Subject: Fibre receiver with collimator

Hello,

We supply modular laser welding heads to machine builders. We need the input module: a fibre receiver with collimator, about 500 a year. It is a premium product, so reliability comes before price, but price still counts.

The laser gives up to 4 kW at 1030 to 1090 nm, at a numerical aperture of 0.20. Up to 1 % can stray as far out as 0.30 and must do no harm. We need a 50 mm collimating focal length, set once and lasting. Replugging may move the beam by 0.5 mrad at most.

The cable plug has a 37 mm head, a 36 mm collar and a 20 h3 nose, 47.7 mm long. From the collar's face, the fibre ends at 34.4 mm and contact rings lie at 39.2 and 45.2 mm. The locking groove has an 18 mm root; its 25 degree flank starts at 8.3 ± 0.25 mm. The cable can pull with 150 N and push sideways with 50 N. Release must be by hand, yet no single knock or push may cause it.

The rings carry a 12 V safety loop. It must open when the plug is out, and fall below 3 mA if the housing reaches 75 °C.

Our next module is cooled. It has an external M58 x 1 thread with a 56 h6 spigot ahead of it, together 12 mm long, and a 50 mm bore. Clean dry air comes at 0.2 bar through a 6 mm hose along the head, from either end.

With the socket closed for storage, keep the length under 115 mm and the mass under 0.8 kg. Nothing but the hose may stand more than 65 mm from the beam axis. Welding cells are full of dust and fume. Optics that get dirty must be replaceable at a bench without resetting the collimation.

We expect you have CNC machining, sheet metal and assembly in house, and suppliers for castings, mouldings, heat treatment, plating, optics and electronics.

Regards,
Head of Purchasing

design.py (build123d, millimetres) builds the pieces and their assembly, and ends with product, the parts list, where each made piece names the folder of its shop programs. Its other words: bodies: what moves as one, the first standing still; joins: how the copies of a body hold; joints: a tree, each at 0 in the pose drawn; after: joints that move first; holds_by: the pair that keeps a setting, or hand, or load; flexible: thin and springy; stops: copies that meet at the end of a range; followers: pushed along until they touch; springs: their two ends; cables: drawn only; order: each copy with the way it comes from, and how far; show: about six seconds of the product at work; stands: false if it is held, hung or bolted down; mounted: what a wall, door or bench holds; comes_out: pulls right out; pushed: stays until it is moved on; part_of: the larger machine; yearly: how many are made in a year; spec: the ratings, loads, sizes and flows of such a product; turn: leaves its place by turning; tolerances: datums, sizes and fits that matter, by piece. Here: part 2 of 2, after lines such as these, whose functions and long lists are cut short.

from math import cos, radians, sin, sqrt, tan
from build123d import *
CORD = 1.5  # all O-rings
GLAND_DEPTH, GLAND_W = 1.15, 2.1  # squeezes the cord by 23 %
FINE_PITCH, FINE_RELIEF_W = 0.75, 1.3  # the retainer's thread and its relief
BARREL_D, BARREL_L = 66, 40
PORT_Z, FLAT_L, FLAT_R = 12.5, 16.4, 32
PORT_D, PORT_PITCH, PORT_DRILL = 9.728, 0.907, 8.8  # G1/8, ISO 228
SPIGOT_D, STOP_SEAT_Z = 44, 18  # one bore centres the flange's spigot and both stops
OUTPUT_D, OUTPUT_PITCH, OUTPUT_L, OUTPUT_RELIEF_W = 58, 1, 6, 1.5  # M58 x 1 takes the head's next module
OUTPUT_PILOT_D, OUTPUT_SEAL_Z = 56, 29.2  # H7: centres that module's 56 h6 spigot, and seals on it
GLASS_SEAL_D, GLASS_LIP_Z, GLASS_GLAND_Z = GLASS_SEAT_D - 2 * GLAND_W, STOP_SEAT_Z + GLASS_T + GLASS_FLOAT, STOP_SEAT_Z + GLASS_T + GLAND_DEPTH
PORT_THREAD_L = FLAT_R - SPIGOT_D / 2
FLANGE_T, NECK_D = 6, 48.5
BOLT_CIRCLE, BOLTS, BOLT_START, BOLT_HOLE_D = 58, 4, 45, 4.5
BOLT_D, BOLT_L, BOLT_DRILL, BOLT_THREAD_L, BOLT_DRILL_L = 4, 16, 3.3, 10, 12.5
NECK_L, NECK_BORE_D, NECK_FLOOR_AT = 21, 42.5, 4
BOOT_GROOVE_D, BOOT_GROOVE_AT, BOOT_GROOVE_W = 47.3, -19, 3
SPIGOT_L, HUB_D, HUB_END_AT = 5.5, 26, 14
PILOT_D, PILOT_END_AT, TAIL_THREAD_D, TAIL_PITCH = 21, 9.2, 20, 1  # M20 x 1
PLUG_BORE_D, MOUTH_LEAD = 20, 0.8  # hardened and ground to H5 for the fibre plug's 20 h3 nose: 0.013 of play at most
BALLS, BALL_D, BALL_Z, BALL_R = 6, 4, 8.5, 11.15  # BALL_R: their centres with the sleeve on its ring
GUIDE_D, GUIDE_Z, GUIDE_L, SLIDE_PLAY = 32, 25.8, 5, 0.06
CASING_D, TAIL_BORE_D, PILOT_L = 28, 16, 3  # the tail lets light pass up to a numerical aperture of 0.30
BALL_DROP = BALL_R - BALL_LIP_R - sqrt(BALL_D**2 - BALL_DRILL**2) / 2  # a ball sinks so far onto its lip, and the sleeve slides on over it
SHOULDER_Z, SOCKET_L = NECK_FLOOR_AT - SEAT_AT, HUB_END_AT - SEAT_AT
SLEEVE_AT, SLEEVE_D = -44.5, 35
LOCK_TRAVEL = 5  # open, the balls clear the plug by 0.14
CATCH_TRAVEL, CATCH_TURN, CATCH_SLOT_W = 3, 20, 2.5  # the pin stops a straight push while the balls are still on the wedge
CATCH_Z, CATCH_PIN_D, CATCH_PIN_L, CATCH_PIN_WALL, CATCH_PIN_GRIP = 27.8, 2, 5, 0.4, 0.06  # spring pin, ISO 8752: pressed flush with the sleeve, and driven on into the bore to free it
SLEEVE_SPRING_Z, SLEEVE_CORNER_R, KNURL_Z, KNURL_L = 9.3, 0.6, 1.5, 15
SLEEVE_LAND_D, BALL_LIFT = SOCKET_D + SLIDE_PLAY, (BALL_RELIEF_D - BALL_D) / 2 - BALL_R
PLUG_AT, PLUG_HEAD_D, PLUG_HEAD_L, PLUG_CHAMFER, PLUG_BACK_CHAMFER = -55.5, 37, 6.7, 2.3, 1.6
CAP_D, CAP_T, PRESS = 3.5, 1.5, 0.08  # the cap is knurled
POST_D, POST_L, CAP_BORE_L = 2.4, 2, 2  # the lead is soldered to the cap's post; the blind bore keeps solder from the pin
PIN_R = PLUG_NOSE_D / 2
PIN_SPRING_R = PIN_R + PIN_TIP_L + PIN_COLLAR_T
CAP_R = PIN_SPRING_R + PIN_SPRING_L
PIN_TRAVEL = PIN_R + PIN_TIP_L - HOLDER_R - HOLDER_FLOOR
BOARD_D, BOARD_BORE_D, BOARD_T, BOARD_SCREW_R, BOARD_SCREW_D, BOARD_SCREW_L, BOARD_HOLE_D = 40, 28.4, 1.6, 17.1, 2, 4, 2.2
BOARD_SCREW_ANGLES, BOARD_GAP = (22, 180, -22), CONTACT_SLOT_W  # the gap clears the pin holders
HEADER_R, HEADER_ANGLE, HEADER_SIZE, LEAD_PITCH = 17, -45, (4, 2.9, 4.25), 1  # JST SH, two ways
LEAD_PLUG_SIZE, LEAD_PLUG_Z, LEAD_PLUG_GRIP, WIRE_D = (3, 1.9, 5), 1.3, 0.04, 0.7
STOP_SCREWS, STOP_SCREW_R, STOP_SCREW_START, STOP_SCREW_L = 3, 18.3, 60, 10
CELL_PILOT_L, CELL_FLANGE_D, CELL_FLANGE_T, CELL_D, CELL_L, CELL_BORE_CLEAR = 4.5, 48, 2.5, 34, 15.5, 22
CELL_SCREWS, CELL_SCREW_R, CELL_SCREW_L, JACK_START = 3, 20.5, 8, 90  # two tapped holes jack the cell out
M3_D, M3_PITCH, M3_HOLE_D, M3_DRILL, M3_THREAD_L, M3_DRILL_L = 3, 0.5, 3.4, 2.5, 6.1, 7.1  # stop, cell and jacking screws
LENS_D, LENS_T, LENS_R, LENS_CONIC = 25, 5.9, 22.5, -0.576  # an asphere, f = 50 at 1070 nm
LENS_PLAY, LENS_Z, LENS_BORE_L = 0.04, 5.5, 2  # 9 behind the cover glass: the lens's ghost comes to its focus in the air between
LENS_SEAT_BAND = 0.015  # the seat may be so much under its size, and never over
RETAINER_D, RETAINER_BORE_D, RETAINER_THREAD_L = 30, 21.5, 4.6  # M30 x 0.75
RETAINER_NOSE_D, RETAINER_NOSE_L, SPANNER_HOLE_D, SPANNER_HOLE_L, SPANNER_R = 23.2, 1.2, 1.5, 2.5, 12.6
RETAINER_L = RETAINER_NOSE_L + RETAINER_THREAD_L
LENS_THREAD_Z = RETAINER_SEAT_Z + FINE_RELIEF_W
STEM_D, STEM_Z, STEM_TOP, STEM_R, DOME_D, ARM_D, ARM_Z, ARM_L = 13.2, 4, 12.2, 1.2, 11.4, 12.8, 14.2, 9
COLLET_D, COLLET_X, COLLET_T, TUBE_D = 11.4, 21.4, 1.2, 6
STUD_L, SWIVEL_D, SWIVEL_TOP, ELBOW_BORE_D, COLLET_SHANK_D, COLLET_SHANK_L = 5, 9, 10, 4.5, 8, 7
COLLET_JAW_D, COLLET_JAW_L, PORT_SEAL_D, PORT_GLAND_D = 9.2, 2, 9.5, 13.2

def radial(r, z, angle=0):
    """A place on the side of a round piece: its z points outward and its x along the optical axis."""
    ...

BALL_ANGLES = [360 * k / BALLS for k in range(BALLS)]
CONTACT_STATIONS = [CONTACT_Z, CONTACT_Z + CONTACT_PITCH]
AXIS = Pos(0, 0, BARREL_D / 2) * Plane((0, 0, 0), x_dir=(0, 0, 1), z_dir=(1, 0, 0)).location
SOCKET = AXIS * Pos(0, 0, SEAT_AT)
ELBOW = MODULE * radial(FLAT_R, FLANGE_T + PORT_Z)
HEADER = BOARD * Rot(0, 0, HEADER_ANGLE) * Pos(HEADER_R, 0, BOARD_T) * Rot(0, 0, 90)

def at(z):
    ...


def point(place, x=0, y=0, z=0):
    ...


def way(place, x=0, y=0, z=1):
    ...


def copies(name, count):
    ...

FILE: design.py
def put(names, side, travel, **more):
    return {"put": [names] if isinstance(names, str) else names, "from": side, "travel": travel, **more}


def female(d, pitch, place, length):
    """A tapped hole from that place down."""
    return {"male": False, "d": d, "pitch": pitch, "from": point(place), "to": point(place, z=-length)}


def thread(male, d, pitch, z0, z1):
    return {"male": male, "d": d, "pitch": pitch, "from": [0, 0, z0], "to": [0, 0, z1]}


def o_ring(bore_d):
    return {"bought": f"ORING {bore_d:g}x{CORD:g}", "material": "rubber FKM", "finish": "black rubber"}


def lead(k):
    """The wire from the post of a contact's cap to its way in the lead plug."""
    post = SOCKET * radial(CAP_R + CAP_T + POST_L / 2, CONTACT_STATIONS[k])
    crest = AXIS * Rot(0, 0, HEADER_ANGLE * 0.65) * Pos(HEADER_R + 1, 0, NECK_FLOOR_AT - 2.5 + k)
    return {"d": WIRE_D, "finish": ("red plastic", "blue plastic")[k], "through": [
        ["housing", point(post, y=POST_D / 2), way(post, 1 - k, 1, -0.1)],
        ["housing", point(crest), way(crest, 0, -1, 0.8 - 0.6 * k)],
        ["housing", point(HEADER, (0.5 - k) * LEAD_PITCH, 0, LEAD_PLUG_Z + LEAD_PLUG_SIZE[2]), way(HEADER, z=-1)]]}


FRONT, BACK, UP, OUT = [-1, 0, 0], [1, 0, 0], [0, 0, 1], way(ELBOW)
BALL_WAYS = [way(SOCKET * radial(0, 0, a)) for a in BALL_ANGLES]
BALL_JOINTS = [f"ball {k + 1}" for k in range(BALLS)]
PLUG_PULL, BOOT_PULL = 55, 105
OPEN = {"boot": BOOT_PULL, "lock.turn": CATCH_TURN, "lock.slide": LOCK_TRAVEL}
ELBOW_UNIT = "push-in swivel elbow G1/8 for 6 mm tube, nickel-plated brass"
UNLOCKED = {"Lock sleeve-1": [LOCK_TRAVEL, 0, 0], **{f"Lock ball-{k + 1}": [BALL_LIFT * v for v in w] for k, w in enumerate(BALL_WAYS)}}

product = {
    "name": "Fibre receiver with collimator for a laser welding head",
    "yearly": 500,
    "part_of": "laser welding head",
    "stands": False,
    "mounted": ["Barrel-1"],
    "pieces": {
        "Barrel": {"folder": "barrel", "material": "aluminium 6061-T6", "finish": "aluminium", "threads": [
            thread(False, OUTPUT_D, OUTPUT_PITCH, BARREL_L, BARREL_L - OUTPUT_L), female(PORT_D, PORT_PITCH, radial(FLAT_R, PORT_Z), PORT_THREAD_L)]},
        "Neck flange": {"folder": "neck_flange", "material": "aluminium 6061-T6", "finish": "aluminium", "threads": [thread(False, TAIL_THREAD_D, TAIL_PITCH, PILOT_END_AT, HUB_END_AT)]},
        "Socket": {"folder": "socket", "material": "stainless steel 420", "finish": "stainless steel", "threads": [thread(True, TAIL_THREAD_D, TAIL_PITCH, SHOULDER_Z + PILOT_L + GLAND_W, SOCKET_L)]},
        "Lock sleeve": {"folder": "lock_sleeve", "material": "stainless steel 420", "finish": "stainless steel"},
        "Lock spring": {"folder": "lock_spring", "material": "stainless steel 304", "finish": "stainless steel"},
        "Boot": {"folder": "boot", "material": "rubber EPDM", "finish": "black rubber"},
        "Dust plug": {"folder": "dust_plug", "material": "acetal (POM)", "finish": "white plastic"},
        "Pin holder": {"folder": "pin_holder", "material": "PTFE", "finish": "white plastic"},
        "Holder cap": {"folder": "holder_cap", "material": "brass C360", "finish": "gold"},
        "Contact pin": {"folder": "contact_pin", "material": "stainless steel 303", "finish": "gold"},
        "Contact spring": {"folder": "contact_spring", "material": "stainless steel 304", "finish": "gold"},
        "Interlock board": {"folder": "interlock_board", "material": "FR4", "finish": "green"},
        "Front stop": {"folder": "front_stop", "material": "copper", "finish": "black oxidised copper"},
        "Rear stop": {"folder": "rear_stop", "material": "copper", "finish": "black oxidised copper"},
        "Lens cell": {"folder": "lens_cell", "material": "aluminium 6061-T6", "finish": "black anodised aluminium", "threads": [thread(False, RETAINER_D, FINE_PITCH, CELL_L, LENS_THREAD_Z)]},
        "Focus shim": {"folder": "focus_shim", "material": "stainless steel 304", "finish": "stainless steel"},
        "Lens spacer": {"folder": "lens_spacer", "material": "stainless steel 303", "finish": "stainless steel"},
        "Retainer": {"folder": "retainer", "material": "aluminium 6061-T6", "finish": "black anodised aluminium", "threads": [
            thread(True, RETAINER_D, FINE_PITCH, RETAINER_NOSE_L, RETAINER_L)]},
        "Flange screw": {"bought": f"ISO4762 M{BOLT_D}x{BOLT_L}", "finish": "stainless steel"},
        "Washer": {"bought": f"ISO7089 M{BOLT_D}", "finish": "stainless steel"},
        "Spring washer": {"bought": "split spring washer DIN 127 M4, A2", "material": "stainless steel 304", "finish": "stainless steel", "grams": 0.2},
        "Stop screw": {"bought": f"ISO4762 M{M3_D}x{STOP_SCREW_L}", "finish": "stainless steel"},
        # cell and board screws are bought with a locking patch on their thread
        "Cell screw": {"bought": f"ISO4762 M{M3_D}x{CELL_SCREW_L}", "finish": "stainless steel"},
        "Board screw": {"bought": f"ISO4762 M{BOARD_SCREW_D}x{BOARD_SCREW_L}", "finish": "stainless steel"},
        "Lock ball": {"bought": f"BALL {BALL_D}", "finish": "stainless steel"},  # hardened 440C, with a dry film of tungsten disulphide
        "Catch pin": {"bought": f"slotted spring pin ISO 8752 {CATCH_PIN_D:g} x {CATCH_PIN_L:g}, stainless", "material": "stainless spring steel 301", "finish": "stainless steel", "grams": 0.08},
        "Retaining ring": {"bought": "snap ring (circlip without lugs) for a 26 mm shaft, 1.2 thick, stainless", "material": "stainless spring steel 301", "finish": "stainless steel", "grams": 2, "flexible": True},
        "Flange seal": o_ring(SPIGOT_D),
        "Socket seal": o_ring(PILOT_D - 2 * CORD),
        "Output seal": o_ring(OUTPUT_PILOT_D),
        "Glass seal": o_ring(GLASS_SEAL_D),
        "Port seal": o_ring(PORT_SEAL_D),
        "Lens": {"bought": "aspheric collimating lens 25 mm, f 50, fused silica, coated for 1030 to 1090 nm", "material": "glass", "finish": "clear", "grams": 4.5},
        "Cover glass": {"bought": "window 25 x 2, fused silica, coated for 1030 to 1090 nm", "material": "glass", "finish": "clear", "grams": 2.2},
        "Wave spring": {"bought": "wave spring washer 23.6 x 26.8 x 0.3, three waves, stainless, 20 N/mm", "material": "stainless spring steel 301", "finish": "stainless steel", "grams": 0.3, "flexible": True},
        "Board header": {"bought": "JST BM02B-SRSS-TB header, 2 ways, 1 A 50 V", "material": "PA6", "finish": "white plastic", "grams": 0.1},
        "Lead plug": {"bought": "JST SHR-02V-S-B plug, keyed, 2 ways, 1 A 50 V", "material": "PA6", "finish": "white plastic", "grams": 0.1},
        "Elbow stud": {"bought": ELBOW_UNIT, "material": "brass C360", "finish": "nickel", "grams": 8, "threads": [thread(True, PORT_D, PORT_PITCH, 0, -STUD_L)]},
        "Elbow body": {"bought": ELBOW_UNIT, "material": "brass CW617N", "finish": "nickel", "grams": 18},
        "Elbow collet": {"bought": ELBOW_UNIT, "material": "brass C360", "finish": "nickel", "grams": 2},
    },
    "bodies": {
        "housing": ["Barrel-1", "Neck flange-1", "Socket-1"],
        "sleeve": ["Lock sleeve-1"],
        "boot": ["Boot-1"],
        "plug": ["Dust plug-1"],
        "elbow": ["Elbow body-1", "Elbow collet-1"],
        **{name: [f"Lock ball-{k + 1}"] for k, name in enumerate(BALL_JOINTS)},
        **{f"contact {k}": [f"Contact pin-{k}"] for k in (1, 2)},
    },
    "joins": [
        *[[f"Pin holder-{k}", "Socket-1", "press"] for k in (1, 2)],  # and held by its barb
        *[[f"Holder cap-{k}", f"Pin holder-{k}", "press"] for k in (1, 2)],  # and held by its knurl
        ["Catch pin-1", "Socket-1", "press"],
        # these two are screwed tight on a shoulder, and only locked with a drop of removable, low-outgassing thread lock
        ["Socket-1", "Neck flange-1", "glue"],
        ["Retainer-1", "Lens cell-1", "glue"],
        ["Board header-1", "Interlock board-1", "solder"],
        ["Lead plug-1", "Board header-1", "press"],  # a friction lock that unplugs by hand
    ],
    "joints": [
        {"name": "boot", "type": "slide", "on": "housing", "moves": "boot", "at": point(at(BOOT_GROOVE_AT)), "axis": FRONT, "range": [0, BOOT_PULL], "comes_out": True,
         "holds_by": ["Boot-1", "Neck flange-1"]},
        # the sleeve turns with the pin in the cross leg, and has its whole travel with the pin in the open leg
        {"name": "lock", "type": "turn-slide", "on": "housing", "moves": "sleeve", "at": point(at(SLEEVE_AT)), "axis": BACK,
         "range": {"slide": [0, LOCK_TRAVEL], "turn": [0, CATCH_TURN]}, "after": {"boot": BOOT_PULL, "lock.slide": CATCH_TRAVEL, "lock.turn": CATCH_TURN}},
        *[{"name": name, "type": "slide", "on": "housing", "moves": name, "at": point(SOCKET * radial(BALL_R, BALL_Z, a)), "axis": w, "range": [-BALL_DROP, BALL_LIFT]}
          for name, a, w in zip(BALL_JOINTS, BALL_ANGLES, BALL_WAYS)],
        {"name": "plug", "type": "slide", "on": "housing", "moves": "plug", "at": point(SOCKET), "axis": FRONT, "range": [0, PLUG_PULL], "comes_out": True,
         "after": OPEN},
        # a fibre plug's nose pushes the pins 0.05 further than the dust plug's
        *[{"name": f"contact {k + 1}", "type": "slide", "on": "housing", "moves": f"contact {k + 1}", "at": point(SOCKET * radial(PIN_R, z)), "axis": UP, "range": [-PIN_TRAVEL, 0]}
          for k, z in enumerate(CONTACT_STATIONS)],
        {"name": "swivel", "type": "hinge", "on": "housing", "moves": "elbow", "at": point(ELBOW), "axis": OUT, "holds_by": ["Elbow body-1", "Elbow stud-1"]},
    ],
    "stops": [
        {"joint": "lock.slide", "at": 0, "between": ["Lock sleeve-1", "Retaining ring-1"]},
        {"joint": "lock.slide", "at": LOCK_TRAVEL, "between": ["Lock sleeve-1", "Socket-1"]},
        {"joint": "lock.turn", "at": 0, "between": ["Lock sleeve-1", "Catch pin-1"]},
        {"joint": "lock.turn", "at": CATCH_TURN, "between": ["Lock sleeve-1", "Catch pin-1"]},
        {"joint": "plug", "at": 0, "between": ["Dust plug-1", "Socket-1"]},
        {"joint": "boot", "at": 0, "between": ["Boot-1", "Neck flange-1"]},
    ],
    "followers": [
        # the plug's groove cams the balls out, and the sleeve's ramp drives them in
        *[{"joint": name, "between": [f"Lock ball-{k + 1}", "Dust plug-1", "Lock sleeve-1"], "pushed": True} for k, name in enumerate(BALL_JOINTS)],
        *[{"joint": f"contact {k}", "between": [f"Contact pin-{k}", "Dust plug-1", f"Pin holder-{k}"], "toward": -1} for k in (1, 2)],
    ],
    "springs": [
        {"copy": "Lock spring-1", "from": ["sleeve", point(at(SLEEVE_AT + SLEEVE_SPRING_Z))], "to": ["housing", point(SOCKET, z=GUIDE_Z)]},
        *[{"copy": f"Contact spring-{k + 1}", "from": [f"contact {k + 1}", point(SOCKET * radial(PIN_SPRING_R, z))], "to": ["housing", point(SOCKET * radial(CAP_R, z))]}
          for k, z in enumerate(CONTACT_STATIONS)],
    ],
    # The only rail is the laser's safety loop, 12 V and 7 mA, which comes by the two contact rings of the fibre plug:
    # contact pin 1, its spring and cap, red lead, J1.1, coding resistor R1, PTC thermistor R2, J1.2, blue lead, cap, spring
    # and contact pin 2. The leads are soldered to the fixed caps and crimped in the plug. Pulling the fibre plug opens the
    # loop, and 75 C at the socket's collar, which bears in the neck and so follows the housing, cuts its current to 2 mA;
    # the laser's own monitor stops it at either. There is no motor, brake or encoder.
    "cables": [lead(0), lead(1)],
    "order": [
        {"put": ["Barrel-1"]},
        {"group": "elbow", "steps": [{"put": ["Elbow stud-1", "Elbow body-1", "Elbow collet-1"]}, put("Port seal-1", [-v for v in OUT], 10)]},
        put("@elbow", OUT, 12),
        put("Glass seal-1", FRONT, 25),
        put("Cover glass-1", FRONT, 25),
        put("Rear stop-1", FRONT, 25),
        put("Front stop-1", FRONT, 25),
        put(copies("Stop screw", STOP_SCREWS), FRONT, 25),
        put("Output seal-1", BACK, 15),
        {"group": "cell", "steps": [
            {"put": ["Lens cell-1"]},
            put("Lens-1", BACK, 15), put("Lens spacer-1", BACK, 15), put("Wave spring-1", BACK, 12), put("Retainer-1", BACK, 12),
            put("Focus shim-1", FRONT, 15)]},
        put("@cell", BACK, 30),
        put(copies("Cell screw", CELL_SCREWS), BACK, 22),
        *[{"group": f"contact {k}", "steps": [
            {"put": [f"Pin holder-{k}"]}, put(f"Contact pin-{k}", UP, 12), put(f"Contact spring-{k}", UP, 10), put(f"Holder cap-{k}", UP, 6)]} for k in (1, 2)],
        {"group": "board", "steps": [{"put": ["Interlock board-1"]}, put("Board header-1", BACK, 8)]},
        {"group": "receiver", "steps": [
            {"put": ["Socket-1"]},
            put("@board", BACK, 30), put(copies("Board screw", len(BOARD_SCREW_ANGLES)), BACK, 30),
            put("@contact 1", UP, 12), put("@contact 2", UP, 12), put("Lead plug-1", BACK, 25), put("Socket seal-1", BACK, 10),
            put("Lock spring-1", FRONT, 28),
            *[put(f"Lock ball-{k + 1}", w, 8) for k, w in enumerate(BALL_WAYS)],
            put("Lock sleeve-1", FRONT, 32, aside={f"Lock ball-{k + 1}": [-BALL_DROP * v for v in w] for k, w in enumerate(BALL_WAYS)}),
            put("Retaining ring-1", FRONT, 10), put("Dust plug-1", FRONT, PLUG_PULL, aside=UNLOCKED), put("Catch pin-1", UP, 10)]},
        {"group": "neck", "steps": [{"put": ["Neck flange-1"]}, put("@receiver", FRONT, 40), put("Flange seal-1", BACK, 12)]},
        put("@neck", FRONT, 15),
        put(copies("Washer", BOLTS), FRONT, 25),
        put(copies("Spring washer", BOLTS), FRONT, 25),
        put(copies("Flange screw", BOLTS), FRONT, 25),
        put("Boot-1", FRONT, 50),
    ],
    "show": [
        {"move": {"boot": BOOT_PULL, "swivel": 180}, "seconds": 1.1},
        {"move": {"lock.slide": CATCH_TRAVEL}, "seconds": 0.3},
        {"move": {"lock.turn": CATCH_TURN}, "seconds": 0.4},
        {"move": {"lock.slide": LOCK_TRAVEL}, "seconds": 0.3},
        {"move": {"plug": PLUG_PULL}, "seconds": 0.9},
        {"move": {"plug": 0}, "seconds": 0.9},
        {"move": {"lock.slide": CATCH_TRAVEL}, "seconds": 0.3},
        {"move": {"lock.turn": 0}, "seconds": 0.4},
        {"move": {"lock.slide": 0}, "seconds": 0.3},
        {"move": {"boot": 0, "swivel": 360}, "seconds": 1.1},
    ],
    "tolerances": {
        "Socket": {"features": [{"at": [0, PLUG_BORE_D / 2, GUIDE_Z], "size": "H5"}]},
        "Lens cell": {"features": [{"at": [(LENS_D + LENS_PLAY) / 2, 0, LENS_Z + LENS_BORE_L / 2], "size": [-LENS_SEAT_BAND, 0]}]},
    },
    "spec": {
        "grams": 630,
        "size": [FLANGE_T + BARREL_L - PLUG_AT, None, None],
        "volts": 12,
        "mates": [["Barrel-1", "M58x1"], ["Barrel-1", "G1/8"]],
        # the cable's pull and side load reach the socket through the fibre plug and the balls
        "loads": [{"on": "Socket-1", "newtons": 150, "way": FRONT, "at": point(SOCKET)}, {"on": "Socket-1", "newtons": 50, "way": [0, 0, -1], "at": point(SOCKET)}],
        # the purge has no valve: it sweeps the cover glass and leaves by the socket; with a plug in, it only seeps out past the pins and the boot
        "flows": [{"of": "air", "bar": 0.2, "in": point(ELBOW, COLLET_X, 0, ARM_Z), "out": point(SOCKET, z=1), "bore": 2.5,
                   "open": {**OPEN, "plug": PLUG_PULL}}],
    },
}
